Hand-over after the visit to the moulding plant

The customer runs injection presses that are still emptied by hand. He wants a six-axis tending arm with a gripper that stands on the floor beside the press, takes the moulding out and sets it on a conveyor. With his sister plants we expect to sell 1,000 a year.

**Reach and load**
- Reach 1,587 mm from the upright axis to the tool face, with 10 kg there. Allow for 3 g, or 300 N.
- The mould's centre lies 1,300 mm from the arm's upright axis and 1,100 mm above the floor. The arm enters from the side, then turns the gripper to face the mould half.
- Press, conveyor and reject bin are spread over 270° round the arm.
- The three large axes make at least 150°/s, the wrist axes 225°/s.
- It returns to the same spot within 0.1 mm.

**The moulding**
- Up to 1 kg, ribbed and full of openings. It can be held at four webs on a 225 x 224 mm rectangle, each 3 mm thick and 12 mm deep, with 10 mm free behind.
- It must not drop if the electricity fails. The arm must then hold still, and know its position when power returns.

**Site**
- Its footprint on the floor stays within 600 x 600 mm.
- Everything but the control cabinet goes in with one lift of at most 225 kg.
- Other tools on site have faces to ISO 9409-1-50-7-M6, and must fit.
- 220 V comes from a separate control cabinet. The hall has air at 0.5 to 0.7 MPa.
- Indoors, with plastic dust and a mist of mould release.

**Design reasoning**

**What the press asks of the arm**

Three cases size the arm: stretched out level with 10 kg and the gripper; the same pose speeding up; and 300 N at the tool face. The moulding itself pulls with 1 kg x 3 g = 29 N.

Reach is 150 (shoulder offset) + 620 (upper arm) + √(695² + 85²) (elbow to wrist centre) + 117 (wrist to tool face) = 1,587 mm.

The shoulder is 420 mm above the arm's foot. With the gripper turned to face the mould half, the wrist centre stands 258 mm beside the mould's centre, so up to √(1,300² + 258²) − 150 = 1,175 mm out from the shoulder. If that foot stands on the floor, upper arm and forearm must span √(1,175² + 680²) = 1,358 mm, but give only 1,320. A 520 mm pedestal cuts the span to √(1,175² + 160²) = 1,186 mm.

**Main choices**

| Choice | Taken | Loses | Why |
|---|---|---|---|
| Holding the moulding | Eight hooked fingers | Suction cups | Ribs and openings leave no closed face |
| | | Plain friction jaws | With release mist (friction about 0.2) and only the springs to press them when air fails, 8 x 0.3 N m / 0.046 m x 0.2 = 10 N, no more than the moulding weighs |
| Axis 1 drive | Motor beside the axis, gears 24 to 81 | Motor on the axis | It would fill the centre, where a 44 mm bore takes a 30 mm harness |
| Elbow housing | Aluminium | Iron | About 10 kg more at 0.62 m adds 61 N m; axis 2 has 35 to spare |
| Wrist drives | Motors at the wrist | Nested shafts from the elbow | Shafts need bevel gears and more bearings in the wrist. Local motors need only four leads through the forearm, and cost axis 2 about 13 N m more than motors at the elbow |

Base and turret are iron: they come before axis 2, so their mass costs it no torque.

**Six axes, torque against need**

Rated torque is set no higher than motor torque x ratio x 0.8, or the reducer's limit if lower. Needs are estimates from the link masses, still to be tested.

| Axis | Motor | Ratio | Rated / peak, N m | Need, N m |
|---|---|---|---|---|
| 1 | 1.8 kW | 109.8 | 490 / 1,220 | 1,145 to reach full speed in 0.25 s |
| 2 | 1.8 kW | 121 | 550 / 1,650 | 515 held, 1,370 speeding up |
| 3 | 1 kW | 81 | 205 / 615 | 189 held, 435 speeding up |
| 4 | 400 W | 70.6 | 39 / 98 | 18 held |
| 5 | 200 W | 66.7 | 33 / 73 | 18 held |
| 6 | 150 W | 50 | 17 / 44 | 17 N m carries 10 kg 170 mm off centre |

Axes 1 to 3 have cycloidal reducers, whose own bearings carry the links. Axes 4 to 6 have lighter strain-wave gears. The gear of axis 4 has no output bearing, so a crossed-roller bearing of 88 x 142 x 22 mm carries the forearm: about 360 N m at 3 g, of 580 allowed.

Every motor has a brake and a multi-turn encoder. Two cells, each behind its own fuse and diode, keep the count, so one can be changed while the other works.

**Ends of travel**

The controller brakes each axis before its end. Behind that, axis 1 has a soft steel pin of 22 mm that meets a horn on the base and bends in a crash. Polyurethane buffers stop axis 2 both ways and axis 3 as it sinks. Axes 4 to 6 have no stop.

**Gripper**

Air closes each jaw with 0.7 N m, not counting its spring. At the far end of the finger's pocket, 60 mm from the pivot, that is 11.7 N. Forcing four fingers open sideways takes 47 N, against 29 N. The pocket is 3.6 mm wide when shut and 14 mm deep, and its lips close behind the web, in about 8 of the 10 mm free there. The valve's spring shuts the jaws when current fails. If the air fails too, a spring in each gripper body still closes its jaws with 0.3 N m each: 4 x 0.3 N m / 0.06 m = 20 N, twice the moulding's weight. Open, it pushes with 0.4 N m, which leaves the air 0.3 to open them. The two outer slotted bars let the four grippers slide along them to suit another moulding.

**Pieces at 1,000 a year**

| Pieces | Material | Process | What it asks of the shape |
|---|---|---|---|
| Base, turret | Cast iron | Sand cast, milled | Draft; rooms formed by cores |
| Upper arm, elbow housing, forearm, wrist fork, tilting body | Aluminium A356, T6 | Sand cast, milled | As above; walls mostly 7 to 8 mm |
| Side, rear and two wrist covers | ABS | Injection moulded | 3 mm wall, draft, open screw recesses |
| Pedestal | S235 | Laser-cut plate, sawn tube, welded | Top faced after welding |
| Centre gear, pinion | 42CrMo4 | Turned, hobbed, teeth hardened | Seats ground |
| Cable tube, trunnion, tool flange, stop pin | C45 | Turned | Seats in few holdings |
| Roll hub, roll pulley, wire guide, tool spacer | 6061-T6 | Turned | Holes drilled afterwards |
| Motor flange; tool plate | 6061-T6 | Milled; laser cut | Flat, machined from few sides |
| Brackets, plates, valve box | S235, DC01, C45; 5052 and 304 for two small plates | Laser cut, some bent | Threads in the sheet |
| Gripper bars | 6063-T6 | Sawn extrusion | Square ends |
| Fingers | PA12 | Powder printed | Redrawn for each moulding |
| Gaskets; grommets; lead spool | Foam; NBR; acetal | Die cut; cut; turned | Grommets slit to go round finished leads |
| Battery and valve boards | FR4 | Etched, soldered | One outline, four screw holes |

Sand casting suits the housings because several rooms are wider than their openings. A steel core could not be drawn out; a sand core is broken out.

**Bought parts**

Motors, reducers, bearings, belts, seals, buffers, cable glands, connectors, valve, gripper bodies and screws are bought.

**Getting cables past six joints**

The harness lies in a free turn inside the base, so 0.8 m shares the 165° twist of axis 1 either way: 206° a metre. It rises through the hollow centre. From there the leads of axes 3 to 6 loop into the upper arm in a sleeve, and loop out again at the elbow. The wrist leads cross axis 4 along its centre; 505 mm shares 180°, or 356° a metre: so near the cable's rated 360 that it needs a twist test. The leads of motor 6 lie in a flat spiral that takes the travel of axis 5 by bending. The air hose and the gripper's cable run outside, tied to the links, so a tool change leaves the harness alone.

**Assembly and service**

1. Weld the pedestal.
2. Build base, reducer 1 and turret together on the bench, then bolt them down.
3. Add motor 1, axis 2, the upper arm and the elbow with axis 3's drive.
4. Fit axis 4 and the forearm, draw the wrist's leads through it, then fit fork, tilting body and the wrist drives.
5. Connect the harness, fill with grease, close the covers, and add valve box and gripper.

Pilots centre the links and pins clock them. Each axis is zeroed with a gauge in slots or pin holes. Reducers 1 to 4 have grease ports on both sides, so new grease drives out the old. Belts are tightened by sliding their motors.

**Check against the brief**

| Target | Verdict |
|---|---|
| 1,587 mm reach | Met: 1,587 |
| 10 kg, 300 N at 3 g | Holding leaves axis 2 an estimated 7 % spare: to be checked with the links weighed; 3 g to be tested |
| Mould centre | Met: 1,186 of 1,320 mm |
| 270° swing | Met by the joint: 330°. The slack of the outside hose and cable at both ends is to be tested |
| 150 and 225°/s | Met by rating: slowest 173 and 254°/s. Axes 1 and 2 then turn their motors at about 3,480 rpm, above the 3,015 of rated power; to be tested |
| 0.1 mm return | To be tested |
| 1 kg moulding on four webs | Across the webs met by calculation: 47 N against 29. Along them the pocket is loose, and only the ends of the moulding's openings stop it; their distance must be asked of the buyer, and the slip tested |
| Power failure | Grip and position met by calculation: spring-shut valve, backed-up encoders. Holding still isn't shown: the brakes of axes 2 and 3 need 515 / 121 = 4.3 and 189 / 81 = 2.3 N m, to be checked in the catalogue. A power cut can stop the compressor too; once the arm stands still, the gripper bodies' springs hold 20 N against the moulding's 10. A hose that bursts while the arm speeds up is not covered: 20 N against 29, so each cylinder's closing port needs a piloted check valve |
| 600 mm floor square | Met: 540 over the foot plates; connector, regulator and cables overhang them at the rear |
| 225 kg | Met by estimate: 152 + 47 + 3 = 202 |
| ISO 9409-1-50-7-M6 | Sizes met. Six screw pockets cut away about half of the 31.5 mm recess's wall, so centring in it is to be tested; the 63 mm rim is cut only by one 4 mm gauge slot. The pin pressed into the flange bars tools that bring their own; it must sit in our spacer instead |
| Dust and mist | Gaskets and seals fitted; to be tested |
| 220 V; 0.5 to 0.7 MPa | Met: 220 V motors; jaws reckoned at 0.5 MPa |
| 1,000 a year | Processes chosen for it |

The model doesn't yet have three changes needed before release: the stronger stops and lugs on axes 2 and 3, the grippers' check valves, and the tool pin's new seat.

Trade-offs, open where a test or sum is due; the buffers must change before release:

- **Play in axis 1.** The gears have 0.16 mm of play at 81 mm radius. Behind the 32.54 reducer that is 0.10 mm at full reach, all of the return allowed, before the reducer's own play. So precise points are approached from one side; if the test still fails, the gears must mesh closer.
- **Buffers.** They absorb about 45 J on axis 2 and 26 J on axis 3. That covers jogging and a released brake at the range's end, not a run-away above a third of full speed. Full speed alone brings about 320 and 120 J, so both axes need stops and lugs that take it with the arm's weight on top. That need is missed: stroke, force and the lugs' thickness have to be worked out for both, and what a heavier stop on axis 3 costs axis 2.
- **Upper arm.** The ring round its recess at the elbow is 32 mm high and about 13 mm thick. With one of 21 and 10 mm, the flanks there would see an estimated 390 N m / 7,600 mm³ = ±51 MPa when axis 1 speeds up, against a fatigue limit of about 60. That margin of 1.2 is too thin for a casting whose break drops forearm and load. Now it is 390 N m / 13,500 mm³ = ±29 MPa, a margin of about 2, for some 0.15 kg and 1 N m on axis 2. The notches at fillets and screw holes have still to be worked out.
- **Sleeve loops.** They bend down to a 51 mm radius, about six diameters of the thickest lead inside, where moving cable usually wants 7.5 to 10. The cable's maker must allow it, or the elbow's loop be widened. Their life is to be tested.
- **Gripper hoses.** They hang outside past axes 4 to 6, so they may pull tight before the wrist reaches the ends of its range; to be tested, and the hoses lengthened or the range cut to suit.
- **Castings.** Thick junctions in upper arm, elbow, base and fork may hold small voids, so the first castings are X-rayed.

design.py (build123d, millimetres) builds the pieces and their assembly, and ends with product, the parts list, where each made piece names the folder of its shop programs. Its other words: bodies: what moves as one, the first standing still; joins: how the copies of a body hold; joints: a tree, each at 0 in the pose drawn; couples: gears, screws, belts and cables; cables: drawn only; order: each copy with the way it comes from, and how far; show: about six seconds of the product at work; stands: false if it is held, hung or bolted down; mounted: what a wall, door or bench holds; yearly: how many are made in a year; spec: the ratings, loads, sizes and flows of such a product; drives: what moves each axis; tools: tool points with their payload. Part 1 of 4:

FILE: design.py
"""Six-axis tending arm, 10 kg and 1,587 mm, on its pedestal, with valve box and eight-finger gripper."""
import math
from contextlib import contextmanager
from functools import cache
from typing import NamedTuple

from build123d import *


# ---------------------------------------------------------------- axes
STAND_H = 520
SHOULDER_Y, SHOULDER_Z = 150, 420
ARM_L = 620
ELBOW_RISE = 85
FOREARM_L = 695
FLANGE_L = 117
POSE = {1: -11, 2: 41.5, 3: 49.7, 4: 87.5, 5: 98, 6: -9}
RANGE = {1: (-165, 165), 2: (-95, 70), 3: (-85, 75), 4: (-180, 180), 5: (-115, 115), 6: (-360, 360)}  # axis 2 counts backward from upright, axis 3 downward from square
SPEED = {1: 190, 2: 173, 3: 223, 4: 254, 5: 270, 6: 342}

# ---------------------------------------------------------------- threads and fits
PITCH = {2.5: 0.45, 3: 0.5, 4: 0.7, 5: 0.8, 6: 1, 8: 1.25, 10: 1.5, 12: 1.75, 16: 2}
TAP_DRILL = {2.5: 2.05, 3: 2.5, 4: 3.3, 5: 4.2, 6: 5, 8: 6.8, 10: 8.5, 12: 10.2, 16: 14}
CLEAR = {2.5: 2.9, 3: 3.4, 4: 4.5, 5: 5.5, 6: 6.6, 8: 9, 10: 11, 12: 13.5, 16: 18}
CAP_HEAD = {2.5: (4.5, 2), 3: (5.5, 2.5), 4: (7, 3), 5: (8.5, 4), 6: (10, 5), 8: (13, 6), 10: (16, 8), 12: (18, 10), 16: (24, 14)}  # ISO 4762: head, key
WASHER = {8: (8.4, 16, 1.6), 10: (10.5, 20, 2), 16: (17, 30, 3)}  # ISO 7089
DOWEL_L = {3: 8, 4: 8, 6: 12, 8: 20}  # ISO 2338, half in each piece
PIN_LAND, PIN_PLAY = {6: 1, 8: 1.6}, 0.02  # diamond pins: lands after DIN 6321 C, head f7
MARK_W, MARK_L = 4, 8  # zero slots: at an axis's zero, a gauge key enters the slots of both its links
RUN_OUT = 3  # pitches drilled beyond a blind thread
LEAD = 0.5  # lead-in of seats and spigots
PLAY = 0.04  # comes off every spigot
GRIP, SLIP = 0.02, 0.015  # a bearing's ring that turns against its load is tight; the other slides
BOND = 0.03  # play of a seat that takes retaining compound
CORD, CORD_ROOM = 2, (2.75, 1.6)  # O-rings: squeezed 20 %, their room filled to 71 %
FOAM_T, GASKET_T, COVER_LIP = 1.5, 1, 1.3  # foam gaskets: squeezed 33 % in a rebate, whose lip lands on metal
UP = (Align.CENTER, Align.CENTER, Align.MIN)
DOWN = (Align.CENTER, Align.CENTER, Align.MAX)
X, Y, Z = Vector(1, 0, 0), Vector(0, 1, 0), Vector(0, 0, 1)


def polar(r, angle, centre=(0, 0)):
    return centre[0] + r * math.cos(math.radians(angle)), centre[1] + r * math.sin(math.radians(angle))


def ring(d, count, start=0, centre=(0, 0)):
    return [polar(d / 2, start + 360 * k / count, centre) for k in range(count)]


def grid(w, h, centre=(0, 0)):
    return [(centre[0] + i * w / 2, centre[1] + j * h / 2) for i, j in ((1, 1), (-1, 1), (-1, -1), (1, -1))]


def pad(w, h, r, centre=(0, 0)):
    """The corner circles of a rounded rectangle."""
    return [(x, y, r) for x, y in grid(w - 2 * r, h - 2 * r, centre)]


def facing(way, x=0, y=0, z=0):
    """The plane through a point that looks along way. Its own x is the piece's x, or y if it looks along x."""
    return Plane((x, y, z), x_dir=Y if abs(way.X) > 0.9 else X, z_dir=way)


def outline(circles, inset=0):
    """A face with straight sides round circles (x, y, r), anticlockwise; a negative r is a hollow."""
    rounds = [(Vector(x, y), r - inset) for x, y, r in circles]
    if len(rounds) == 1:
        return Face(Wire.make_circle(rounds[0][1], Plane(rounds[0][0])))
    sides = []
    for (a, ra), (b, rb) in zip(rounds, rounds[1:] + rounds[:1]):
        turn = math.atan2((b - a).Y, (b - a).X) - math.acos((ra - rb) / (b - a).length)
        out = Vector(math.cos(turn), math.sin(turn))
        sides.append((a + out * ra, b + out * rb))
    return Face(Wire([edge for (p, q), (n, _) in zip(sides, sides[1:] + sides[:1]) for edge in (Edge.make_line(p, q), Edge.make_tangent_arc(q, q - p, n))]))


def profile(points, plane=Plane.XY):
    """A polygon on a plane; a point's third number rounds that corner."""
    face = Face(Wire.make_polygon([p[:2] for p in points]))
    for x, y, r in (p for p in points if len(p) == 3):
        face = face.fillet_2d(r, [face.vertices().sort_by_distance((x, y, 0))[0]])
    return face.moved(plane.location)


def turned(points, plane=Plane.XY):
    """The body that a section of (radius, height) sweeps about the plane's normal."""
    with BuildPart() as body:
        revolve(profile(points, Plane.XZ), Axis.Z)
    return body.part.solid().moved(plane.location)


def drafted(plane, circles, *levels):
    """A body with that outline, through levels of (height, inset)."""
    with BuildPart() as body:
        loft([outline(circles, inset).moved(plane.offset(height).location) for height, inset in levels], ruled=True)
    return body.part.solid()


def flowing(rows, plane, wall=0, crown=0):
    """A smooth body through rows of (height, x0, x1, y0, y1, fullness): 2 is an ellipse, 6 nearly square; crown rounds the flat sides, for draft."""
    wires = []
    for h, x0, x1, y0, y1, n in rows:
        a, b, spots = (x1 - x0) / 2 - wall, (y1 - y0) / 2 - wall, []
        for c, s in ring(2, 24, -90):
            reach = crown + (1 - crown) * (abs(c) ** n + abs(s) ** n) ** (-1 / n)
            spots.append(plane.from_local_coords(((x0 + x1) / 2 + a * reach * c, (y0 + y1) / 2 + b * reach * s, h)))
        wires.append(Wire([Edge.make_spline(spots, periodic=True, parameters=list(range(25)))]))
    return Solid.make_loft(wires)


def level(part, plane, height=0):
    """The edges that lie at a height above the plane."""
    return [e for e in part.edges() if all(abs(plane.to_local_coords(e @ t).Z - height) < 1e-3 for t in (0, 0.3, 0.7))]


def blend(body, r):
    """Fillets the seam that the last feature left."""
    fillet(body.edges(Select.NEW), r)


class Cut(NamedTuple):
    """Machined features of one face. kind: drill, tap, ream, pocket, seat (bored, with a lead-in) or mark (a radial slot). top and depth count from the face."""
    what: str
    kind: str
    d: float
    depth: float
    at: list = [(0, 0)]
    top: float = 0
    fine: float = 0  # a tap's pitch, if it isn't coarse

    pitch = property(lambda self: self.fine or PITCH[self.d])
    tap_drill = property(lambda self: self.d - self.fine if self.fine else TAP_DRILL[self.d])


def motor_seat(servo, depth):
    """The pilot's bore, behind a counterbore in which the motor's flange squeezes an O-ring."""
    return [Cut("O-ring seat", "pocket", servo.pilot + 2 * CORD_ROOM[0], CORD_ROOM[1]), Cut("motor pilot", "seat", servo.pilot, depth, top=CORD_ROOM[1])]


PLUG_D, PLUG_PITCH, PLUG_L, PLUG_HEAD, PORT_RING = 10, 1, 8, 3, 12  # grease ports: M10x1 after DIN 3852


def grease_port(depth, at=((0, 0),)):
    return Cut("grease plug", "tap", PLUG_D, depth, at, fine=PLUG_PITCH)


def port_seat(at, top):
    return Cut("O-ring seat", "pocket", PORT_RING + 2 * CORD, top + CORD_ROOM[1], at, top)


def dowel_hole(d, at, top=0):
    return Cut("dowel", "ream", d, top + DOWEL_L[d] / 2 + 1, at, top)


def zero_slot(at, depth, top=0):
    return Cut("zero slot", "mark", MARK_W, depth, [at], top)


def radial_slot(x, y):
    return [(*polar(side * (MARK_L - MARK_W) / 2, math.degrees(math.atan2(y, x)), (x, y)), MARK_W / 2) for side in (-1, 1)]


def machine(faces):
    """Takes the cuts of {name: (plane, cuts)} out of the part being built."""
    for plane, cuts in faces.values():
        tools = []
        for cut in cuts:
            r, top, end = cut.d / 2, -cut.top, -cut.depth
            if cut.kind == "mark":
                tools += [drafted(plane, radial_slot(*at), (end, 0), (top, 0)) for at in cut.at]
                continue
            wall = [(r + LEAD, top), (r, top - LEAD), (r, end)] if cut.kind == "seat" else [(r, top), (r, end)]
            if cut.kind == "tap":
                wall += [(cut.tap_drill / 2, end), (cut.tap_drill / 2, end - RUN_OUT * cut.pitch)]
            tool = turned([(0, top), *wall, (0, wall[-1][1])])
            tools += [tool.moved(plane.location * Pos(x, y)) for x, y in cut.at]
        add(tools, mode=Mode.SUBTRACT)


# ---------------------------------------------------------------- motors and reducers, catalogue sizes
class Servo(NamedTuple):
    name: str
    frame: float
    length: float
    flange: float
    pilot: float
    pilot_l: float
    circle: float
    screw: float
    shaft: float
    shaft_l: float
    key: float
    grams: float
    end_thread: tuple = ()  # size and depth of the tapped hole in the shaft's end

    def holes(self, centre=(0, 0)):
        return ring(self.circle, 4, 45, centre)


SERVO_110 = Servo("1.8 kW 5.7 N m", 110, 114, 12, 95, 5, 130, 8, 19, 55, 6, 6800, (6, 16))
SERVO_80 = Servo("1 kW 3.2 N m", 80, 165, 9, 70, 5, 90, 5, 19, 40, 6, 3900, (6, 16))
SERVO_60L = Servo("400 W 1.27 N m", 60, 126, 7, 50, 3, 70, 4, 14, 30, 5, 1700)
SERVO_60S = Servo("200 W 0.64 N m", 60, 104, 7, 50, 3, 70, 4, 11, 30, 4, 1300)
SERVO_40 = Servo("150 W 0.48 N m", 40, 88, 5, 30, 2.5, 46, 3, 8, 25, 3, 750, (3, 6))
COLLAR = 2  # the shaft's shoulder beyond the pilot
KEY_UP = 0.4  # share of a key's width that stands above its shaft


class Reducer(NamedTuple):
    """Heights count from the flange's seat toward the output. case: steps of (diameter, from, to), the flange first, then the pilot."""
    name: str
    ratio: float
    case: list
    holes: list
    screw: float
    out_d: float
    out_from: float
    out_to: float
    out_holes: list
    out_screw: float
    out_thread: float
    bore: float
    grams: tuple
    dowel_d: float
    dowel: list  # clocks the link on the output
    port: list = []  # where grease passes through the carrier

    flange_d = property(lambda self: self.case[0][0])
    flange_t = property(lambda self: self.case[0][2] - self.case[0][1])
    pilot = property(lambda self: self.case[1][0])


CLUSTER_R, CLUSTER_STEP = 42, 34
CLUSTER = [polar(CLUSTER_R, k * CLUSTER_STEP) for k in (-1, 0, 1)]
R1 = Reducer("cycloidal reducer, hollow, size 50C, 32.54 to 1, 490 N m", 32.54, [(222, 0, 46), (182, -8, 0)], [p for k, p in enumerate(ring(208, 16)) if k % 8], 8, 170, -12, 52, ring(130, 10), 10, 18, 66, (6200, 7700, 700), 8, [(0, 65)], [(0, -65)])
R2 = Reducer("cycloidal reducer, size 80E, 121 to 1, 784 N m", 121, [(222, 0, 20), (190, -15, 0), (184, 20, 42)], ring(204, 16, 11.25), 8, 160, -20, 47, ring(104, 12, 15), 10, 18, 36, (5600, 6900, 400), 8, [(0, -68)], [(0, 0)])
R3 = Reducer("cycloidal reducer, size 42, 81 to 1, 412 N m", 81, [(159, 0, 18), (134, -20, 0), (132, 18, 30)], ring(148, 16, 11.25), 6, 112, -28, 36, CLUSTER + [(-x, -y) for x, y in CLUSTER], 10, 18, 34, (2700, 3400, 300), 6, [(0, CLUSTER_R)], [(0, -30)])
R4 = Reducer("strain wave reducer, hollow gear set 25 with its input bearings and a shaft seal on the pulley side, no output bearing, 50 to 1, 39 N m, bore 29, far end ground 35 for a seal", 50, [(115, 0, 9), (90, -27.5, 0), (90, 9, 18)], ring(102, 12), 4, 76, 2.3, 21, ring(57, 12), 4, 7, 36, (1428, 420, 200), 4, [polar(31, 15)])
R5 = Reducer("strain wave reducer, unit 20 with input shaft, 50 to 1, 34 N m", 50, [(93, -10, 0), (72, 0, 15), (60, -12, -10)], ring(82, 8, 22.5), 5, 54, 4, 20, ring(32, 8, 22.5), 5, 9, 15, (730, 275, 35), 4, [(0, 23)])
R6 = Reducer("strain wave reducer, unit 17, 50 to 1, 21 N m", 50, [(79, 0, 12), (48, -3, 0), (62, 12, 21)], ring(71, 8, 22.5), 4, 40, 12, 24, ring(27, 6), 5, 9, 19, (530, 110, 40), 3, [polar(13.5, 30)])


def mirrored(points):
    """A hole pattern as the face that lies against it sees it."""
    return [(x, -y) for x, y in points]


# ---------------------------------------------------------------- base: z from its foot, y forward
FOOT_BOLTS = grid(300, 300)
FOOT_DOWELS = grid(248, 248)
FOOT_T, FOOT_PAD = 20, 26
FOOT = [c for (x, y), (u, v) in zip(FOOT_BOLTS, ring(1120, 4, 90)) for c in ((x, y, 32), (u, v, -400))]
CARRIER_Z = 172
NECK_Z, DECK_Z = CARRIER_Z + 3, 148
BELL = [(156, 12), (151, 24), (128, 52, 70), (114, 120, 200), (112, 164, 12), (96, 165), (95, NECK_Z)]
BELL_ROOM = [(136, 0), (135, 22, 20), (117, 48, 70), (103, 120, 200), (101, DECK_Z, 12)]
PORCH_W, PORCH_H, PORCH_Y = 188, 150, -208
PORCH_MID, PORCH_DRAFT = 81, 3
PORCH_WINDOW, PORCH_REBATE = pad(146, 100, 10), pad(160, 114, 17)
PORCH_SCREWS = grid(166, 116)
HORN = [(0, -144, 16), (-43, -188, 7), (0, -166, -7), (43, -188, 7)]
HORN_Z = 214
RATING_Z, RATING_SCREWS = 88, grid(66, 56)
TUBE_D, TUBE_BORE, TUBE_SEAT, TUBE_FLANGE, TUBE_FLANGE_T = 50, 44, 56, 74, 6
PORCH_WALL, GREASE1_Y, GREASE1_Z = 14, 109, 152
BASE_EARTH = (0, 42)
BASE_FACES = {
    "underside": (facing(-Z), [Cut("foot bolts", "drill", CLEAR[16], FOOT_PAD, FOOT_BOLTS), Cut("dowel holes", "ream", 8, FOOT_PAD, FOOT_DOWELS),
                               Cut("carrier screw seats", "pocket", 20, DECK_Z + 2, R1.out_holes, DECK_Z - 1), Cut("earth seat", "pocket", 25, DECK_Z + 2, [BASE_EARTH], DECK_Z - 1)]),
    "top": (facing(Z, z=NECK_Z), [Cut("carrier seat", "seat", R1.out_d, 3), Cut("tube flange", "pocket", TUBE_FLANGE + 0.4, 3 + TUBE_FLANGE_T, top=3),
                                  Cut("tube seat", "seat", TUBE_SEAT, NECK_Z - DECK_Z, top=3 + TUBE_FLANGE_T), Cut("carrier screws", "drill", CLEAR[10], NECK_Z - DECK_Z, R1.out_holes, 3),
                                  dowel_hole(R1.dowel_d, mirrored(R1.dowel), 3), port_seat(mirrored(R1.port), 3), Cut("grease way", "drill", 6, NECK_Z - GREASE1_Z, mirrored(R1.port), 3)]),
    "horn": (facing(Z, z=HORN_Z), [zero_slot((0, -130), 6)]),
    "grease": (facing(Y, y=GREASE1_Y, z=GREASE1_Z), [Cut("plug seat", "pocket", 15, 0, top=-5), grease_port(11), Cut("grease way", "drill", 6.8, GREASE1_Y + R1.port[0][1] + 4, top=11)]),
    "earth": (facing(-Z, z=DECK_Z + 2), [Cut("earth screw", "tap", 5, 11, [BASE_EARTH])]),
    "rear": (facing(-Y, y=PORCH_Y, z=PORCH_MID), [Cut("plate screws", "tap", 5, 10, PORCH_SCREWS)]),
    "side": (facing(Vector(PORCH_H, 0, PORCH_DRAFT).normalized(), PORCH_W / 2 - PORCH_DRAFT * RATING_Z / PORCH_H, -160, RATING_Z), [Cut("rating plate screws", "tap", 3, 6, RATING_SCREWS)])}


@cache
def base_body():
    with BuildPart() as body:
        add(drafted(Plane.XY, pad(PORCH_W, 170, 8, (0, PORCH_Y + 81)), (0, 0), (PORCH_H, PORCH_DRAFT)))
        fillet(level(body, Plane.XY, PORCH_H), 4)
        split(bisect_by=facing(Y, y=PORCH_Y))
        add(turned([(0, 12), *BELL, (0, NECK_Z)], Plane.XY.rotated((0, 0, 90))))
        blend(body, 8)
        add(drafted(Plane.XY, FOOT, (0, 0), (FOOT_T - 2, 0.6), (FOOT_T, 2.5)))
        blend(body, 4)
        for bolt, dowel in zip(FOOT_BOLTS, FOOT_DOWELS):
            add(drafted(Plane.XY, [(*bolt, 29), (*dowel, 13)], (FOOT_T - 1, 0), (FOOT_PAD, 1)))
            blend(body, 2)
        add(drafted(Plane.XY, HORN, (PORCH_H - 1, -2), (HORN_Z - 2, 0), (HORN_Z, 2)))
        blend(body, 5)
    return body.part


@cache
def base_room(stock=0):
    """stock is left in the window, which is milled."""
    with BuildPart() as room:
        add(turned([(0, 0), *BELL_ROOM, (24, DECK_Z, 4), (23, NECK_Z), (0, NECK_Z)], Plane.XY.rotated((0, 0, 90))))
        add(drafted(BASE_FACES["rear"][0], PORCH_WINDOW, (0, stock), (stock - PORCH_WALL, stock), (-PORCH_WALL - 8, -8), (-150, -8)))
        add(drafted(Plane.XY, [(0, 60, 8), (0, GREASE1_Y, 12)], (GREASE1_Z - 11, 0.5), (DECK_Z + 1, 0)), mode=Mode.SUBTRACT)  # rib round the grease way
    return room.part


def make_base():
    with BuildPart() as base:
        add(base_body())
        add(base_room(), mode=Mode.SUBTRACT)
        add(drafted(BASE_FACES["rear"][0], PORCH_REBATE, (-GASKET_T, 0), (1, 0)), mode=Mode.SUBTRACT)
        machine(BASE_FACES)
    return base.part


# ---------------------------------------------------------------- turret: heights as on the base
MODULE, PINION_TEETH, GEAR_TEETH = 2, 24, 81
MOTOR1_AT = (-MODULE * (PINION_TEETH + GEAR_TEETH) / 2, 0)
TURRET_Z = CARRIER_Z + R1.out_to
DRUM_Z, MOTOR1_Z, GEAR_ROOM_Z = 293, 325, 272
LUG_Y, LUG_Z, LUG_X = 60, 238, 150
DRUM = [(126, TURRET_Z), (128, LUG_Z), (126, 242, 4), (111, 251, 8), (109, DRUM_Z, 5)]
DISC_R, DISC_X, MOTOR2_X, DISC_FLOOR = 114, 38, -14, 10
SHOULDER = (SHOULDER_Y, SHOULDER_Z)
RIB_X = (19, 36)
NOSE = [(52, 285), (96, 232), (176, 232, 6), (180, 290, 40), (226, 345), (52, 400)]
NOSE_POCKET = [(126, 256, 8), (158, 256, 8), (160, 290, 8), (126, 290, 8)]
STOP_PIN_Y, STOP_PIN_D, STOP_PIN_IN, STOP_SEAT, STOP_SLEEVE = 136, 22, 36, 10, (34, 36)
EYE_Z, ZERO_PIN = 546, 8  # at the zero of axis 2, a gauge pin passes the eye into the arm's stop boss
RIB_TOP, BEAD, BEAD_FROM, BEAD_TO = 512, [(105, 239), (127, 239), (125, 249, 5), (105, 252)], -124, -60
RIB = [(-88, 285), (110, 285), (110, RIB_TOP), (40, RIB_TOP, 5), (-88, 304, 10)]
WINDOW_AT, GLAND_SCREWS = (-8, 326), grid(88, 46)
BUFFER_R, BUFFER_X, BUFFER = 131, 58, (28, 24, 16)
BUFFER_FOOT = 3  # the steel plate that its screws bear on
BUFFER_SCREWS = Cut("buffer screws", "tap", 4, 9, [(-6.5, 0), (6.5, 0)])
LUG_W, LUG_TOP = 26, [(-30, 14), (-16, 0, 4.5), (15, 0)]  # across the buffer's seat
REAR_LUG = LUG_TOP + [(15, -10), (-30, -38)]
FRONT_LUG = LUG_TOP + [(15, -14, 4), (-30, -48)]
FRONT_RIB, FRONT_RIB_X = [(-42, 64), (17, 22, 16), (17, -56, 10), (-48, -88), (-48, 0)], 2  # carries the front lug into disc and nose
BUFFER_SEATS = [Plane((BUFFER_X, *polar(BUFFER_R, angle, SHOULDER)), x_dir=X, z_dir=(0, *polar(1, angle + side))) for angle, side in ((180, -90), (-25, 90))]
GEAR_BEARING, TUBE_SEAL = (60, 78, 10), (TUBE_D, 72, 8)
ROOM_DEPTH = GEAR_ROOM_Z - TURRET_Z
TUBE_SEAL_Z = GEAR_ROOM_Z + GEAR_BEARING[2] + 1
CABLE_SEAL_D, CABLE_SEAL_Z, CABLE_SEAL_T = 58, TUBE_SEAL_Z + TUBE_SEAL[2], 6
KEEPER_Y = 45
KEEPER_SCREWS = [(0, KEEPER_Y), (0, -KEEPER_Y)]
TURRET_FACES = {
    "underside": (facing(-Z, z=TURRET_Z), [
        Cut("reducer seat", "seat", R1.pilot, 9), Cut("bearing seat", "seat", GEAR_BEARING[1] + BOND, ROOM_DEPTH + GEAR_BEARING[2] + 0.3, top=ROOM_DEPTH),
        Cut("seal seat", "seat", TUBE_SEAL[1], CABLE_SEAL_Z - TURRET_Z, top=ROOM_DEPTH + GEAR_BEARING[2] + 0.3),
        Cut("cable seal seat", "pocket", CABLE_SEAL_D, CABLE_SEAL_Z + CABLE_SEAL_T + 0.5 - TURRET_Z, top=CABLE_SEAL_Z - TURRET_Z),
        Cut("case screws", "tap", 8, 16, R1.holes), zero_slot((0, 127), 10), Cut("sleeve seat", "pocket", STOP_SLEEVE[0] + 6, STOP_SEAT, [(0, -STOP_PIN_Y)]),
        Cut("stop pin", "pocket", STOP_PIN_D, STOP_SEAT + STOP_PIN_IN, [(0, -STOP_PIN_Y)], STOP_SEAT), Cut("stop pin screw", "tap", 8, STOP_SEAT + STOP_PIN_IN + 17, [(0, -STOP_PIN_Y)], STOP_SEAT + STOP_PIN_IN)]),
    "top": (facing(Z, *MOTOR1_AT, MOTOR1_Z), [*motor_seat(SERVO_110, 6), Cut("motor screws", "tap", 8, 20, SERVO_110.holes())]),
    "right": (facing(X, DISC_X, *SHOULDER), [Cut("reducer seat", "seat", R2.pilot, 16), Cut("case screws", "tap", 8, 18, R2.holes),
                                             Cut("zero pin", "ream", ZERO_PIN, 28, [(0, EYE_Z - SHOULDER_Z)], 10)]),
    "left": (facing(-X, MOTOR2_X, *SHOULDER), [*motor_seat(SERVO_110, DISC_FLOOR - MOTOR2_X), Cut("motor screws", "tap", 8, 15, SERVO_110.holes())]),
    "rib": (facing(X, RIB_X[1], *WINDOW_AT), [Cut("gland plate screws", "tap", 4, 9, GLAND_SCREWS)]),
    "right lugs": (facing(X, LUG_X, 0, LUG_Z), [Cut("lugs", "tap", 8, 14, [(LUG_Y, 0), (-LUG_Y, 0)])]),
    "left lugs": (facing(-X, -LUG_X, 0, LUG_Z), [Cut("lugs", "tap", 8, 14, [(LUG_Y, 0), (-LUG_Y, 0)])]),
    "grease 1": (facing(-X, -153, 0, 298), [Cut("plug seat", "pocket", 15, 0, top=-4), grease_port(22)]),
    "earth": (facing(-X, RIB_X[0] + 2, WINDOW_AT[0], 374), [Cut("earth seat", "pocket", 25, 0, top=-3), Cut("earth screw", "tap", 5, 10)]),
    "keepers": (facing(Z, z=CABLE_SEAL_Z + CABLE_SEAL_T), [Cut("keeper screws", "tap", 4, 9, KEEPER_SCREWS)]),
    "rib top": (facing(Z, sum(RIB_X) / 2, 55, RIB_TOP), [Cut("spare hole", "tap", 8, 12)]),
    "grease 2": (facing(-X, -6, SHOULDER_Y + 74, SHOULDER_Z), [Cut("plug seat", "pocket", 15, 0, top=-3), grease_port(20)]),
    "rear buffer": (BUFFER_SEATS[0], [BUFFER_SCREWS]),
    "front buffer": (BUFFER_SEATS[1], [BUFFER_SCREWS])}
MOTOR_PAD = pad(116, 116, 9)


@cache
def turret_body():
    disc = facing(X, 0, *SHOULDER)
    with BuildPart() as body:
        add(turned([(0, TURRET_Z), *DRUM, (0, DRUM_Z)], Plane.XY.rotated((0, 0, 90))))
        add(turned([(0, 230), (30, 230), (36, LUG_Z), (50, 250, 10), (50, 312), (0, 312)], facing(Z, *MOTOR1_AT)))
        blend(body, 4)
        add(drafted(TURRET_FACES["top"][0], MOTOR_PAD, (-17, 0), (0, 0.5)))
        blend(body, 4)
        add(turned([(0, -8), (102, -8, 3), (105, -16, 2), (DISC_R - 0.5, -16, 4), (DISC_R + 0.5, 12), (DISC_R - 0.5, DISC_X), (0, DISC_X)], disc))
        add(drafted(disc, MOTOR_PAD, (MOTOR2_X, 0), (-7, -2)))
        extrude(profile(RIB, facing(X, RIB_X[0])), RIB_X[1] - RIB_X[0], dir=X)
        extrude(profile(NOSE, facing(X, -13)), 47, dir=X)
        add(turned([(0, 231), (28, 231), (29, LUG_Z), (28, 276, 10), (0, 290)], facing(Z, y=STOP_PIN_Y)))  # boss of the stop pin
        revolve(profile(BEAD, Plane.XZ.rotated((0, 0, BEAD_FROM))), Axis.Z, BEAD_TO - BEAD_FROM)
        add(turned([(64, -20), (105, -20), (105, -16), (102.5, -8), (64, -8)], disc).cut(drafted(disc, MOTOR_PAD, (-21, 2), (-7, -2))), mode=Mode.SUBTRACT)
        add(drafted(facing(X), NOSE_POCKET, (27, 1), (35, 0)), mode=Mode.SUBTRACT)
        add(drafted(facing(X), [(SHOULDER_Y, EYE_Z, 10), (SHOULDER_Y, EYE_Z - 24, 20)], (12, 0), (26, 0)))
        blend(body, 4)
        add(drafted(facing(X, 0, *WINDOW_AT), pad(68, 64, 10, (0, -0.5)), (RIB_X[0] - 1, 0), (RIB_X[1] + 1, 0)), mode=Mode.SUBTRACT)
        add(turned([(0, DRUM_Z - 1), (35, DRUM_Z - 1), (32, CABLE_SEAL_Z + CABLE_SEAL_T), (0, CABLE_SEAL_Z + CABLE_SEAL_T)]))
        add(drafted(TURRET_FACES["keepers"][0], [(x, y, 9) for x, y in KEEPER_SCREWS], (-CABLE_SEAL_T, -2), (0, 0)))
        for x, y in grid(2, 2 * LUG_Y):
            add(drafted(facing(X * x, 0, y, LUG_Z), pad(22, 24, 6), (85, 0), (LUG_X, 1.5)))
            add(drafted(Plane.XY, pad(42, 32, 8, (x * 96, y)), (LUG_Z + 1, 1), (LUG_Z + 13, 3), (LUG_Z + 15, 6)))  # its root
        rear, front = (Plane(seat.origin, x_dir=X, z_dir=-seat.y_dir) for seat in BUFFER_SEATS)
        extrude(profile(FRONT_RIB, Plane(front.origin, x_dir=-front.z_dir, z_dir=X).offset(FRONT_RIB_X - BUFFER_X)), RIB_X[1] - FRONT_RIB_X, dir=X)
        for lug, plane in ((REAR_LUG, rear), (FRONT_LUG, front)):
            extrude(profile(lug, plane), LUG_W / 2, both=True)
            blend(body, 3)
    return body.part


@cache
def turret_rooms():
    """The gear room with the pinion's well, and the grease room of axis 2."""
    with BuildPart() as gears:
        add(turned([(0, TURRET_Z), (88, TURRET_Z), (87, GEAR_ROOM_Z, 3), (33, GEAR_ROOM_Z), (33, 286), (24, 286), (24, DRUM_Z + 6), (0, DRUM_Z + 6)]))
        add(turned([(0, 243), (30, 243, 4), (32, MOTOR1_Z), (0, MOTOR1_Z)], facing(Z, *MOTOR1_AT)))
    return gears.part, turned([(0, MOTOR2_X), (43, MOTOR2_X), (44, DISC_FLOOR), (88, DISC_FLOOR, 5), (92, DISC_X), (0, DISC_X)], facing(X, 0, *SHOULDER))


def make_turret():
    with BuildPart() as turret:
        add(turret_body())
        add(list(turret_rooms()), mode=Mode.SUBTRACT)
        machine(TURRET_FACES)
    return turret.part


# ---------------------------------------------------------------- upper arm: z from axis 2 to axis 3, x outward
ARM_ROWS = [(15, 90, 161, -74, 74, 7), (90, 99, 175, -68, 68, 7), (200, 113, 180, -61, 61, 7), (320, 119, 179, -58, 58, 7),
            (440, 116, 169, -56, 56, 7), (530, 104, 153, -58, 58, 7),
            (580, 98, 145, -64, 64, 8), (ARM_L, 97, 140, -66, 66, 10), (650, 99, 134, -56, 56, 10)]  # the flanks widen into the upper hub's ring and run out beyond axis 3
ARM_WALL = 8
ARM_ROOM = [(40, 114, 153, -22, 22, 3), (90, 110, 165, -44, 44, 3.5), *[(z, x0 + ARM_WALL, x1 - ARM_WALL, y0 + ARM_WALL, y1 - ARM_WALL, 4) for z, x0, x1, y0, y1, _ in ARM_ROWS[2:5]],
            (530, 111, 144, -26, 26, 3), (578, 108, 135, -20, 20, 3)]
ELBOW_SEAT_X = 62
LOW_X, HIGH_X = DISC_X + R2.out_to, ELBOW_SEAT_X + R3.out_to  # the two carriers' faces
LOW_FLOOR, HIGH_FLOOR = LOW_X + 20, HIGH_X + 14
LOW_RIM, HIGH_RIM = 163, 144
LOW_RECESS, HIGH_RECESS, LOW_MOUTH_X = 66, 56, 190
LOW_HUB = [(86, LOW_X - 3), (87, 100, 30), (78, LOW_RIM, 5)]
HIGH_HUB = [(89, HIGH_X - 3), (89, 104, 3), (72, 106, 6), (70, HIGH_RIM, 3)]  # its ring stiffens the flanks beside the recess, which bend when axis 1 speeds up
ARM_TIES = [(80, 178), (478, 166)]  # height, face
ARM_STOP_X, ARM_EARTH = BUFFER_X - BUFFER[0] / 2, (26, 0)
STOP3_R, STOP3_X, STOP3_W, STOP3_FLANK = 110, 76, 34, 10  # the stop boss of axis 3; its front flank lies so far behind the arm's middle
ZERO3_AT = polar(HIGH_HUB[0][0], -28)  # in the arm's hub and in the elbow's rim
MOUTH, MOUTH_H = [(0, 0, HIGH_RECESS + 1), (0, -40, 42)], 48  # the upper recess runs out toward the arm, where the sleeve leaves it
SLEEVE_D, CLIP_T, CLIP_REACH = 28, 2, 8  # a P-clip's screw stands so far outside what it holds
LOW_CLIP, HIGH_CLIP, LOW_CLIP_HEAD = (152, -40, 66), (110.5, 20, 563), 164  # where the tabs of the sleeve's two clamps lie
TIE_SCREWS, SPARE_SCREWS = [(-24, 0), (24, 0)], [(-34, 0), (34, 0)]
ARM_FACES = {
    "low seat": (facing(-X, LOW_X - 3), [Cut("carrier seat", "seat", R2.out_d, 3), Cut("carrier screws", "drill", CLEAR[10], 28, R2.out_holes, 3), port_seat(R2.port, 3),
                                         dowel_hole(R2.dowel_d, mirrored(R2.dowel), 3)]),
    "stop boss": (facing(-X, ARM_STOP_X, 0, EYE_Z - SHOULDER_Z), [Cut("zero pin", "ream", ZERO_PIN, 10)]),
    "high seat": (facing(-X, HIGH_X - 3, 0, ARM_L), [Cut("carrier seat", "seat", R3.out_d, 3), Cut("carrier screws", "drill", CLEAR[10], 22, R3.out_holes, 3), port_seat(mirrored(R3.port), 3),
                                                     dowel_hole(R3.dowel_d, mirrored(R3.dowel), 3), zero_slot(*mirrored([ZERO3_AT]), 6)]),
    "low recess": (facing(X, LOW_FLOOR), [Cut("screw face", "pocket", 2 * LOW_RECESS - 6, 0, top=-3), grease_port(LOW_FLOOR - LOW_X, R2.port), Cut("earth screw", "tap", 5, 11, [ARM_EARTH])]),
    "high recess": (facing(X, HIGH_FLOOR, 0, ARM_L), [Cut("screw face", "pocket", 2 * HIGH_RECESS - 4, 0, top=-3), Cut("plug seat", "pocket", 15, PLUG_HEAD, R3.port), grease_port(HIGH_FLOOR - HIGH_X, R3.port)]),
    **{f"tie {k + 1}": (facing(X, x, 0, z), [Cut("tie screws", "tap", 8, 11, TIE_SCREWS)]) for k, (z, x) in enumerate(ARM_TIES)},
    "low clamp": (facing(X, LOW_CLIP_HEAD, *LOW_CLIP[1:]), [Cut("screw seat", "pocket", 11, 0, top=-10), Cut("clamp screw", "drill", CLEAR[5], LOW_CLIP_HEAD - LOW_CLIP[0])]),
    "high clamp": (facing(X, *HIGH_CLIP), [Cut("clamp seat", "pocket", 25, 0, [(-3, 0)], -6), Cut("clamp screw", "tap", 5, 9)]),
    "spare": (facing(X, 150, 0, 532), [Cut("screw seats", "pocket", 11, 0, SPARE_SCREWS, -5), Cut("blanking screws", "tap", 5, 10, SPARE_SCREWS)])}


@cache
def arm_body():
    with BuildPart() as body:
        add(flowing(ARM_ROWS, Plane.XY, crown=0.25))  # the broad sides are crowned to leave the sand
        add(turned([(0, LOW_X - 3), *LOW_HUB, (0, LOW_RIM)], Plane((0, 0, 0), x_dir=-Z, z_dir=X)))
        blend(body, 8)
        add(turned([(0, HIGH_X - 3), *HIGH_HUB, (0, HIGH_RIM)], Plane((0, 0, ARM_L), x_dir=Z, z_dir=X)))
        for angle in (-10, 40, 90, 140, 190):
            out = Vector(0, *polar(1, angle))
            extrude(profile([(62, 100), (86, 100), (86, 107, 2), (68, 126), (62, 126)], Plane((0, 0, ARM_L), x_dir=out, z_dir=out.cross(X))), 3.5, both=True)
        add(drafted(facing(X, 0, 0, BUFFER_R), pad(50, 26, 9), (ARM_STOP_X, 1), (92, -1), (112, -8)))
        blend(body, 6)
        add(drafted(facing(X, 0, -STOP3_FLANK - STOP3_W / 2, ARM_L - STOP3_R), pad(STOP3_W, 24, 5), (STOP3_X, 0), (124, -1)))
        blend(body, 3)
        for z, x in ARM_TIES:
            add(drafted(facing(X, x, 0, z), [(y, 0, 11) for y, _ in TIE_SCREWS], (-14, -5), (0, 0)))
            blend(body, 3)
    return body.part


@cache
def arm_room():
    with BuildPart() as room:
        add(flowing(ARM_ROOM, Plane.XY))
        for z, x in ARM_TIES:
            for y, _ in TIE_SCREWS:
                add(drafted(facing(X, x, 0, z), [(y, 0, 12), (2.2 * y, 0, 13)], (-19, 6), (-17, 3.6), (0, 0)), mode=Mode.SUBTRACT)  # runs out to the side wall, so that the core leaves its box
        add(turned([(0, LOW_FLOOR + 2), (LOW_RECESS, LOW_FLOOR + 2, 2), (LOW_RECESS + 5, LOW_MOUTH_X), (0, LOW_MOUTH_X)], Plane((0, 0, 0), x_dir=-Z, z_dir=X)))
        add(drafted(facing(X, HIGH_FLOOR, 0, ARM_L), MOUTH, (2, 0), (MOUTH_H, -3)))
        add(drafted(facing(X, *LOW_CLIP), pad(50, 34, 5, (16, -7)), (-34, 1), (0, 0)))
    return room.part


def make_upper_arm():
    with BuildPart() as arm:
        add(arm_body())
        add(arm_room(), mode=Mode.SUBTRACT)
        machine(ARM_FACES)
    return arm.part


# ---------------------------------------------------------------- elbow housing: origin on axis 3, y along the forearm
ELBOW_R, ELBOW_LEFT, ELBOW_RIGHT, ELBOW_FRONT = 92, -103, 93, 214
ROLL_SEAT_Y, ROLL_ROOM_D = 190, 118
NOSE_R, NOSE_LIP = 74, 3  # the nose stands 3 proud of the seat of axis 4's bearing, which its lip centres
NOSE_Y = ELBOW_FRONT + NOSE_LIP
GREASE4_Y, GREASE4_R = 203, 71
BRAID_D = 13  # the sleeve of the wrist's four leads
ROLL_CLIP = (BRAID_D / 2 + CLIP_T, -4, ELBOW_RISE - BRAID_D / 2 - CLIP_REACH)  # its clamp holds it on axis 4
ROLL_BEARING, OUTER_SCREWS, INNER_SCREWS = (88, 142, 22), ring(130, 12, 15), ring(100, 8, 22.5)  # bore and screws
ELBOW_WALL = 8
ALONG = Plane((0, 0, 0), x_dir=-X, z_dir=Y)  # sections across the forearm, their y upward
ELBOW_ROWS = [(10, -76, 76, -30, 203, 2.6), (60, -78, 78, -34, 206, 2.6), (110, -74, 74, -10, 202, 2.5), (150, -70, 70, 8, 184, 2.3), (180, -67, 67, 16, 161, 2.1), (200, -63, 63, 23, 147, 2)]
SIDE = [(0, 0, ELBOW_R), (54, 110, 30)]
SIDE_SCREWS = [polar(85, 180), polar(85, 270), polar(85, 355), (9, 104)]
SIDE_BOSS_R = 5  # no thicker than the drum's wall can feed
GLAND_AT, GLAND_X = (52, 132), 86
CHEEK = [(0, 0, 86), (*GLAND_AT, 42)]
SLANT_ANGLE, SLANT_OUT = 52, 95
SLANT = Plane((0, *polar(SLANT_OUT, 90 + SLANT_ANGLE)), x_dir=X, z_dir=(0, *polar(1, 90 + SLANT_ANGLE)))
HATCH = [(-50, 0, 14), (50, 0, 14), (66, 104, 22), (0, 122, 68), (-66, 104, 22)]
HATCH_OPENING = [(-46, 36, 12), (46, 36, 12), (56, 104, 12), (0, 122, 57), (-56, 104, 12)]
HATCH_SCREWS = [(54, -4), (79, 104), (-79, 104), (-54, -4)]
BOX_Z, BOX_POSTS = 221, grid(64, 22, (0, 70))
ROLL_PLATE_Y, ROLL_PLATE_SCREWS, LEDGE_PAD = 110, grid(82, 24, (0, 148)), 11
MOTOR3_X, CUP_FLOOR = 10, 30
BACK_PAD_SCREWS, GREASE3_AT = grid(60, 44, (0, 2)), (35, 2)
STOP3_ANGLE = RANGE[3][1] + 1.5 - 90  # where the upper arm points when its boss meets the buffer
BUFFER3_SEAT = Plane((ELBOW_RIGHT - 1 - BUFFER[0] / 2, *polar(STOP3_R, STOP3_ANGLE)), x_dir=X, z_dir=(0, *polar(1, STOP3_ANGLE - 90))).offset(STOP3_FLANK - BUFFER[2])
ELBOW_FACES = {
    "right": (facing(X, ELBOW_RIGHT), [Cut("reducer room", "pocket", R3.flange_d + 4, ELBOW_RIGHT - ELBOW_SEAT_X), Cut("reducer seat", "seat", R3.pilot, ELBOW_RIGHT - ELBOW_SEAT_X + 21, top=ELBOW_RIGHT - ELBOW_SEAT_X),
                                       Cut("case screws", "tap", 6, ELBOW_RIGHT - ELBOW_SEAT_X + 14, R3.holes, ELBOW_RIGHT - ELBOW_SEAT_X), zero_slot(ZERO3_AT, 6)]),
    "gland": (facing(X, GLAND_X, *GLAND_AT), [Cut("cable way", "pocket", 55, 14), Cut("flange screws", "tap", 4, 14, ring(68, 3, 60))]),
    "left": (facing(-X, ELBOW_LEFT), [Cut("cover screws", "tap", 4, 10, mirrored(SIDE_SCREWS))]),
    "motor": (facing(-X, MOTOR3_X), [Cut("motor face", "pocket", 112, 0, top=-3), *motor_seat(SERVO_80, CUP_FLOOR - MOTOR3_X), Cut("motor screws", "tap", 5, 13, SERVO_80.holes())]),
    "front": (facing(Y, 0, ROLL_SEAT_Y, ELBOW_RISE), [Cut("grease room", "pocket", ROLL_ROOM_D, 0, top=ROLL_SEAT_Y - NOSE_Y), Cut("reducer seat", "seat", R4.pilot, 24), Cut("reducer screws", "tap", 4, 13, R4.holes)]),
    "nose": (facing(Y, 0, NOSE_Y, ELBOW_RISE), [Cut("bearing seat", "seat", ROLL_BEARING[1] + PLAY, NOSE_LIP), Cut("bearing screws", "tap", 5, NOSE_LIP + 11, OUTER_SCREWS, NOSE_LIP),
                                                zero_slot((-NOSE_R - MARK_L / 2 + 1, 0), 14)]),
    **{f"grease {name}": (facing(Z * side, 0, GREASE4_Y, ELBOW_RISE + side * GREASE4_R), [Cut("plug seat", "pocket", 15, 0, top=-5), grease_port(GREASE4_R - ROLL_ROOM_D / 2)]) for name, side in (("in", -1), ("out", 1))},
    "clamp": (facing(-X, *ROLL_CLIP), [Cut("clamp screw", "tap", 4, 10)]),
    "buffer": (BUFFER3_SEAT, [BUFFER_SCREWS]),
    "ledges": (facing(-Y, y=ROLL_PLATE_Y), [Cut("motor plate screws", "tap", 4, 10, ROLL_PLATE_SCREWS)]),
    "back": (facing(-Y, y=-96), [Cut("tie screws", "tap", 8, 11, BACK_PAD_SCREWS[:2]), Cut("spare holes", "tap", 6, 9, BACK_PAD_SCREWS[2:]),
                                 grease_port(11, [GREASE3_AT]), Cut("grease way", "drill", 5, 39, [GREASE3_AT], 11)]),
    "top": (facing(Z, z=BOX_Z), [Cut("box screws", "tap", 6, 12, BOX_POSTS)]),
    "hatch": (SLANT, [Cut("cover screws", "tap", 4, 9, HATCH_SCREWS)])}


@cache
def elbow_body():
    with BuildPart() as body:
        add(flowing(ELBOW_ROWS, ALONG))
        split(bisect_by=SLANT.offset(-4), keep=Keep.BOTTOM)
        add(turned([(0, 120), (72, 120), (NOSE_R + 1, 184), (NOSE_R, NOSE_Y), (0, NOSE_Y)], Plane((0, 0, ELBOW_RISE), x_dir=Z, z_dir=Y)))
        add(drafted(SLANT, HATCH, (-62, 9), (-14, 0), (0, 0)))
        add(drafted(facing(X), CHEEK, (-GLAND_X, 3), (3 - GLAND_X, 0), (0, -2), (GLAND_X, 0)))
        add(drafted(facing(X), SIDE, (ELBOW_LEFT, 0), (0, -2)))
        add(drafted(facing(X), SIDE[:1], (0, -2), (ELBOW_RIGHT, 2)))
        add(drafted(facing(X), [(-68, 82, 7), (-50, 55, 14), (-15, 76, 12)], (STOP3_X, 0), (90, 0.5)))  # ear: the upward stop
        extrude(profile([(-26, 0), (13, 0), (13, -12, 4), (-26, -50)], Plane(BUFFER3_SEAT.origin, x_dir=-BUFFER3_SEAT.y_dir, z_dir=-X)), BUFFER[0] / 2, both=True)  # lug of the buffer
        add(drafted(facing(-Y, y=-96), [(30, 24, 10), (-30, 24, 10), (-32, 2, -8), (-30, -20, 10), (30, -20, 10), (*GREASE3_AT, 13)], (-14, -2), (0, 0)))
        blend(body, 4)
        add(drafted(Plane.XY, [(x, y, 8) for x, y in BOX_POSTS], (170, -9), (BOX_Z, 0)))
        blend(body, 4)
        add(drafted(facing(-X, 0, NOSE_Y - 11, ELBOW_RISE), pad(16, 18, 3), (60, 0), (NOSE_R + 5, 1)))  # zero block
        blend(body, 2)
    return body.part


@cache
def elbow_rooms():
    """The motor room, and the cup of reducer 3."""
    with BuildPart() as room:
        add(flowing(ELBOW_ROWS, ALONG, ELBOW_WALL))
        split(bisect_by=SLANT.offset(-13), keep=Keep.BOTTOM)
        split(bisect_by=facing(-Y, y=ROLL_SEAT_Y - 22))
        add(drafted(SLANT, HATCH_OPENING, (-66, 3), (-14, 0), (0, 0)))
        add(drafted(facing(X), CHEEK, (-76, 9), (75, 9)))
        add(drafted(facing(X), SIDE, (ELBOW_LEFT, ELBOW_WALL), (43, ELBOW_WALL - 1)))
        add(turned([(0, MOTOR3_X - 2), (69, MOTOR3_X - 2, 8), (71, 41, 4), (89, 41), (90, 100), (0, 100)], facing(X)), mode=Mode.SUBTRACT)
        add(drafted(facing(X, *ROLL_CLIP), [(0, 1, 8), (0, -8, 9)], (0, 0), (36, -1)), mode=Mode.SUBTRACT)
        add(drafted(facing(-Y, y=-96), [(*GREASE3_AT, 9)], (-30, 0), (0, 0)), mode=Mode.SUBTRACT)
        add(turned([(0, 160), (42, 160), (42, ROLL_SEAT_Y + 3), (57, ROLL_SEAT_Y + 3), (57, NOSE_Y), (0, NOSE_Y)], facing(Y, z=ELBOW_RISE)))
        for y, z in SIDE_SCREWS:
            add(turned([(0, -1), (SIDE_BOSS_R, -1), (SIDE_BOSS_R, 18), (0, 30)], facing(X, ELBOW_LEFT, y, z)), mode=Mode.SUBTRACT)
        add(drafted(facing(-Y, y=-96), pad(84, 68, 10, (0, 2)), (-19, 0), (0, 0)), mode=Mode.SUBTRACT)
        for side in (1, -1):
            add(drafted(facing(-Y, y=ROLL_PLATE_Y), pad(46, 40, 6, (side * 57, 148)), (-16, 0), (-3, 0)), mode=Mode.SUBTRACT)
        for x, z in ROLL_PLATE_SCREWS:
            add(drafted(facing(-Y, y=ROLL_PLATE_Y), [(x, z, LEDGE_PAD / 2)], (-4, -1), (0, 0)), mode=Mode.SUBTRACT)
    return room.part, turned([(0, MOTOR3_X - 3), (31, MOTOR3_X - 3), (32, CUP_FLOOR), (62, CUP_FLOOR, 4), (64, ELBOW_SEAT_X + 3), (78, ELBOW_SEAT_X + 3), (79, ELBOW_RIGHT), (0, ELBOW_RIGHT)], facing(X))


def make_elbow_housing():
    with BuildPart() as housing:
        add(elbow_body())
        for room in elbow_rooms():
            add(room, mode=Mode.SUBTRACT)
        machine(ELBOW_FACES)
    return housing.part


# ---------------------------------------------------------------- forearm: z along axis 4, counted from axis 3
HUB_END, FORK_START = 256, 512
FOREARM = [(66, HUB_END), (66, 272, 5), (52, 281, 10), (45, 298, 25), (35, 482, 14), (50, 494, 22), (56, FORK_START - 2), (56, FORK_START)]
FOREARM_ROOM = [(35, HUB_END), (37.5, 298, 60), (28, 480, 60), (27, FORK_START)]

HUB_SPIGOT, FORK_SPIGOT, SPIGOT_L, SPIGOT_PLAY = 86, 66, 4, 0.1
ROOT_SCREWS, NECK_SCREWS, FLANGE_GRIP = ring(114, 8), ring(94, 8), 10
ROOT_DOWEL, NECK_DOWEL = [polar(60, 22.5)], [polar(47, 22.5)]
FOREARM_FACES = {
    "root": (facing(-Z, z=HUB_END), [Cut("hub seat", "seat", HUB_SPIGOT, 5), Cut("root screws", "drill", CLEAR[5], FLANGE_GRIP + 2, ROOT_SCREWS), dowel_hole(4, mirrored(ROOT_DOWEL))]),
    "neck": (facing(Z, z=FORK_START), [Cut("fork seat", "seat", FORK_SPIGOT, 5), Cut("neck screws", "drill", CLEAR[5], FLANGE_GRIP + 2, NECK_SCREWS), dowel_hole(4, NECK_DOWEL)])}
# each screw's head lies in a pocket that is milled from the side, with a flute that runs out along the tube
HEAD_POCKET, HEAD_FLOOR, FLUTE_D, FLUTE = [(2.6, 4.8, 2.6), (2.6, -4.8, 2.6), (7, 0, 4)], 5.3, 10, (5.5, 19)
HEAD_SEATS = [[Plane((x, y, z), x_dir=along, z_dir=(x, y, 0)) for x, y in at] for at, z, along in ((ROOT_SCREWS, HUB_END + FLANGE_GRIP, Z), (NECK_SCREWS, FORK_START - FLANGE_GRIP, -Z))]


def forearm_body():
    return turned([(0, HUB_END), *FOREARM, (0, FORK_START)])


def forearm_room():
    return turned([(0, HUB_END), *FOREARM_ROOM, (0, FORK_START)])


@cache
def head_pocket():
    flute = outline([(x, 0, FLUTE_D / 2) for x in FLUTE])
    with BuildPart() as pocket:
        revolve(flute.split(Plane.XZ), Axis.X, 180)
        extrude(flute, FLUTE_D, dir=Z)
        add(drafted(Plane.XY, HEAD_POCKET, (-HEAD_FLOOR, 0), (FLUTE_D, 0)))
    return pocket.part.solid()


def make_forearm():
    with BuildPart() as tube:
        revolve(profile(FOREARM + FOREARM_ROOM[::-1], Plane.XZ), Axis.Z)
        machine(FOREARM_FACES)
        add([head_pocket().moved(seat.location) for flange in HEAD_SEATS for seat in flange], mode=Mode.SUBTRACT)
    return tube.part


# ---------------------------------------------------------------- belts, 3 mm pitch
BELT_PITCH, BELT_W = 3, 8


class Belt(NamedTuple):
    teeth: int
    small: int
    large: int

    @property
    def radii(self):
        return [n * BELT_PITCH / (2 * math.pi) for n in (self.small, self.large)]

    @property
    def centres(self):
        r1, r2 = self.radii
        free = self.teeth * BELT_PITCH - math.pi * (r1 + r2)
        return (free + math.sqrt(free ** 2 - 8 * (r2 - r1) ** 2)) / 4


ROLL_BELT, TILT_BELT = Belt(89, 34, 48), Belt(117, 30, 40)

# ---------------------------------------------------------------- wrist fork: origin at the wrist centre, z along axis 5
MOTOR5_Y = -TILT_BELT.centres
FORK_R, FORK_TOP, FORK_BOTTOM, FORK_DECK = 54.5, 80, -62, 56
FORK = [(0, 0, FORK_R), (0, MOTOR5_Y, FORK_R)]
FORK_WALL = 7
GAP_TOP, GAP_BOTTOM, GAP_END = 42, -45, -80
FORK_BACK = FORK_START - FOREARM_L
WRIST_SCREWS, WRIST_NOTCHES = ([polar(r, 50), polar(r, 130), (-r, MOTOR5_Y / 2), polar(r, 230, (0, MOTOR5_Y)), polar(r, 310, (0, MOTOR5_Y)), (r, MOTOR5_Y / 2)] for r in (51.5, 56))
TILT_PLATE_SCREWS = grid(80, 24, (0, MOTOR5_Y + 14))
TRUNNION_Z, TRUNNION_SEAT, TRUNNION_SCREWS = -53, 48, ring(58, 4, 45)
TRAY_Z, PLUG_CLIPS = -58, [(-25.5, -79), (25.5, -79)]
FORK_FACES = {
    "top": (facing(Z, z=FORK_TOP), [Cut("cover screws", "tap", 3, 8, WRIST_SCREWS)]),
    "deck": (facing(Z, z=FORK_DECK), [Cut("reducer seat", "seat", R5.pilot, FORK_DECK - GAP_TOP), Cut("reducer screws", "tap", 5, FORK_DECK - GAP_TOP, R5.holes), Cut("motor plate screws", "tap", 4, 14, TILT_PLATE_SCREWS)]),
    "cheek": (facing(-Z, z=TRUNNION_Z), [Cut("trunnion seat", "seat", TRUNNION_SEAT, GAP_BOTTOM - TRUNNION_Z)]),
    "bottom": (facing(-Z, z=FORK_BOTTOM), [Cut("cover screws", "tap", 3, 8, mirrored(WRIST_SCREWS))]),
    "trunnion": (facing(-Z, z=TRUNNION_Z), [Cut("trunnion face", "pocket", 72, 0, top=TRAY_Z - TRUNNION_Z - 1), Cut("trunnion screws", "tap", 4, GAP_BOTTOM - TRUNNION_Z, TRUNNION_SCREWS)]),
    "tie": (Plane((59, GAP_END - 13, 2), x_dir=Z, z_dir=X), [Cut("tie screws", "tap", 8, 11, TIE_SCREWS)]),
    "back": (facing(-Y, y=FORK_BACK), [Cut("forearm screws", "tap", 5, 12, NECK_SCREWS), dowel_hole(4, mirrored(NECK_DOWEL)),
                                        Cut("grommet seat", "seat", CABLE_SEAL_D, CABLE_SEAL_T - SPIGOT_L, top=-SPIGOT_L)]),
    "tray": (facing(-Z, z=TRAY_Z), [Cut("clip screws", "tap", 4, 8, mirrored(PLUG_CLIPS))]),
    "nose": (facing(Y, y=FORK_R + 1), [zero_slot((0, -GAP_TOP - 2), 4)])}


@cache
def fork_body():
    with BuildPart() as body:
        add(drafted(Plane.XY, FORK, (FORK_BOTTOM, 0), (0, -1.6), (FORK_TOP, 0)))
        add(turned([(0, FORK_BACK), (56, FORK_BACK), (58.5, FORK_BACK + 22, 80), (53, FORK_BACK + 62), (0, FORK_BACK + 62)], Plane((0, 0, 0), x_dir=Z, z_dir=Y)))
        blend(body, 8)
        add(drafted(FORK_FACES["tie"][0], [(x, y, 9.5) for x, y in TIE_SCREWS], (-6, -2), (0, 0)))
    return body.part


@cache
def fork_rooms():
    """The motor well with the belt and cable trays, and the gap between the cheeks."""
    with BuildPart() as room:
        add(drafted(Plane.XY, FORK, (FORK_DECK, FORK_WALL), (FORK_TOP, FORK_WALL)))
        add(drafted(Plane.XY, FORK, (FORK_BOTTOM, FORK_WALL), (TRAY_Z, FORK_WALL + 1)))
        add(drafted(Plane.XY, [(0, MOTOR5_Y, 45), (35, GAP_END - 16, 9), (-35, GAP_END - 16, 9)], (FORK_BOTTOM, 0), (GAP_TOP, 0)))
        add(drafted(Plane.XY, pad(66, 72, 12, (0, MOTOR5_Y)), (0, 0), (FORK_TOP, 0)))
        add(drafted(facing(Y), [(0, 0, 25)], (FORK_BACK - 4, 0), (MOTOR5_Y, 0)))
    with BuildPart() as gap:
        extrude(profile([(GAP_END, GAP_BOTTOM, 5), (70, GAP_BOTTOM), (70, GAP_TOP), (GAP_END, GAP_TOP, 5)], facing(X)), 70, both=True)
    return room.part, gap.part


def make_wrist_fork():
    with BuildPart() as fork:
        add(fork_body())
        add(drafted(FORK_FACES["back"][0], [(0, 0, (FORK_SPIGOT - SPIGOT_PLAY) / 2)], (0, 0), (SPIGOT_L - LEAD, 0), (SPIGOT_L, LEAD)))
        add(list(fork_rooms()), mode=Mode.SUBTRACT)
        machine(FORK_FACES)
    return fork.part


# ---------------------------------------------------------------- tilting body: z along axis 5, y along axis 6
TILT_TOP, TILT_BOTTOM, TILT_FRONT = FORK_DECK - R5.out_to + 3, -42, 64
TILT = [(0, 0, 43), (34, TILT_FRONT, 6), (-34, TILT_FRONT, 6)]
TILT_BEARING = (35, 47, 7)
TILT_CEILING = 30
SPOOL_SEAT, SPOOL_TOP = 44, -29
MOTOR_FLANGE_SCREWS, MOTOR_FLANGE_SPIGOT = grid(66, 66), 70
TILT_FACES = {
    "top": (facing(Z, z=TILT_TOP), [Cut("output seat", "seat", R5.out_d, 3), Cut("output screws", "drill", CLEAR[5], 14, R5.out_holes, 3),
                                    dowel_hole(R5.dowel_d, mirrored(R5.dowel), 3), zero_slot((0, FORK_R + 2.5), 3)]),
    "bottom": (facing(-Z, z=TILT_BOTTOM), [Cut("cable way", "pocket", 42, 17), Cut("bearing seat", "seat", TILT_BEARING[1] - GRIP, TILT_BEARING[2]),
                                           Cut("spool seat", "pocket", SPOOL_SEAT, SPOOL_TOP - TILT_BOTTOM, top=TILT_BEARING[2]),
                                           Cut("screw face", "pocket", 42, TILT_CEILING - TILT_BOTTOM, top=TILT_CEILING - TILT_BOTTOM - 6)]),
    "front": (facing(Y, y=TILT_FRONT), [Cut("flange seat", "seat", MOTOR_FLANGE_SPIGOT, 3), Cut("flange screws", "tap", 4, 10, MOTOR_FLANGE_SCREWS)])}


@cache
def tilt_body():
    with BuildPart() as body:
        add(drafted(Plane.XY, TILT, (TILT_BOTTOM, 2.5), (TILT_BOTTOM + 2, 0.5), (0, -0.5), (TILT_TOP - 2, 0.5), (TILT_TOP, 2.5)))
        split(bisect_by=facing(-Y, y=TILT_FRONT))
    return body.part


def tilt_room():
    return drafted(facing(Y), pad(54, 54, 12), (-31, 5), (-22, 0), (TILT_FRONT, 0))


def make_tilting_body():
    with BuildPart() as body:
        add(tilt_body())
        add(tilt_room(), mode=Mode.SUBTRACT)
        machine(TILT_FACES)
    return body.part


# ---------------------------------------------------------------- moulded covers: rim on z = 0
COVER_WALL, COVER_COLLAR, WRIST_COLLAR = 3, 6.5, 5.5
SIDE_COVER = [(0, SIDE), (58, [(2, 2, 68), (52, 96, 24)]), (76, [(6, 6, 44), (48, 84, 12)])]
SIDE_RIM = [(x, -y, r) for x, y, r in SIDE]
GATE_PAD, SIDE_GATE = (10, 2, 2.5), (SIDE_RIM[1][0], SIDE_RIM[1][1] - SIDE_RIM[1][2] - 0.2)  # a flat on the rim's edge keeps the gate's vestige off the seat
REAR_COVER_H, WRIST_COVER_H = 24, 17


def rebate(rim, collars, d=COVER_COLLAR):
    """The gasket's room under a rim; collars carry the screws through it."""
    with BuildPart() as room:
        extrude(outline(rim, COVER_LIP), GASKET_T, dir=Z)
        for at in collars:
            with Locations(at):
                Cylinder(d / 2, GASKET_T, align=UP, mode=Mode.SUBTRACT)
    return room.part


def scallops(screws, centre, r, height, wall, lean=0):
    """The recesses that screw heads sit in, open toward the rim; one that leans inward runs out as a long flute."""
    for x, y in screws:
        out = (Vector(x, y) - Vector(*centre(x, y))).normalized()
        circles = [(x, y, r + wall), (x + 14 * out.X, y + 14 * out.Y, r + wall + 3)]
        loft([outline(circles, inset).moved(Pos(Z * h - out * lean * (h - COVER_WALL))) for h, inset in ((-1 if wall else COVER_WALL, 0), (height, -height / 30))], ruled=True, mode=Mode.SUBTRACT)
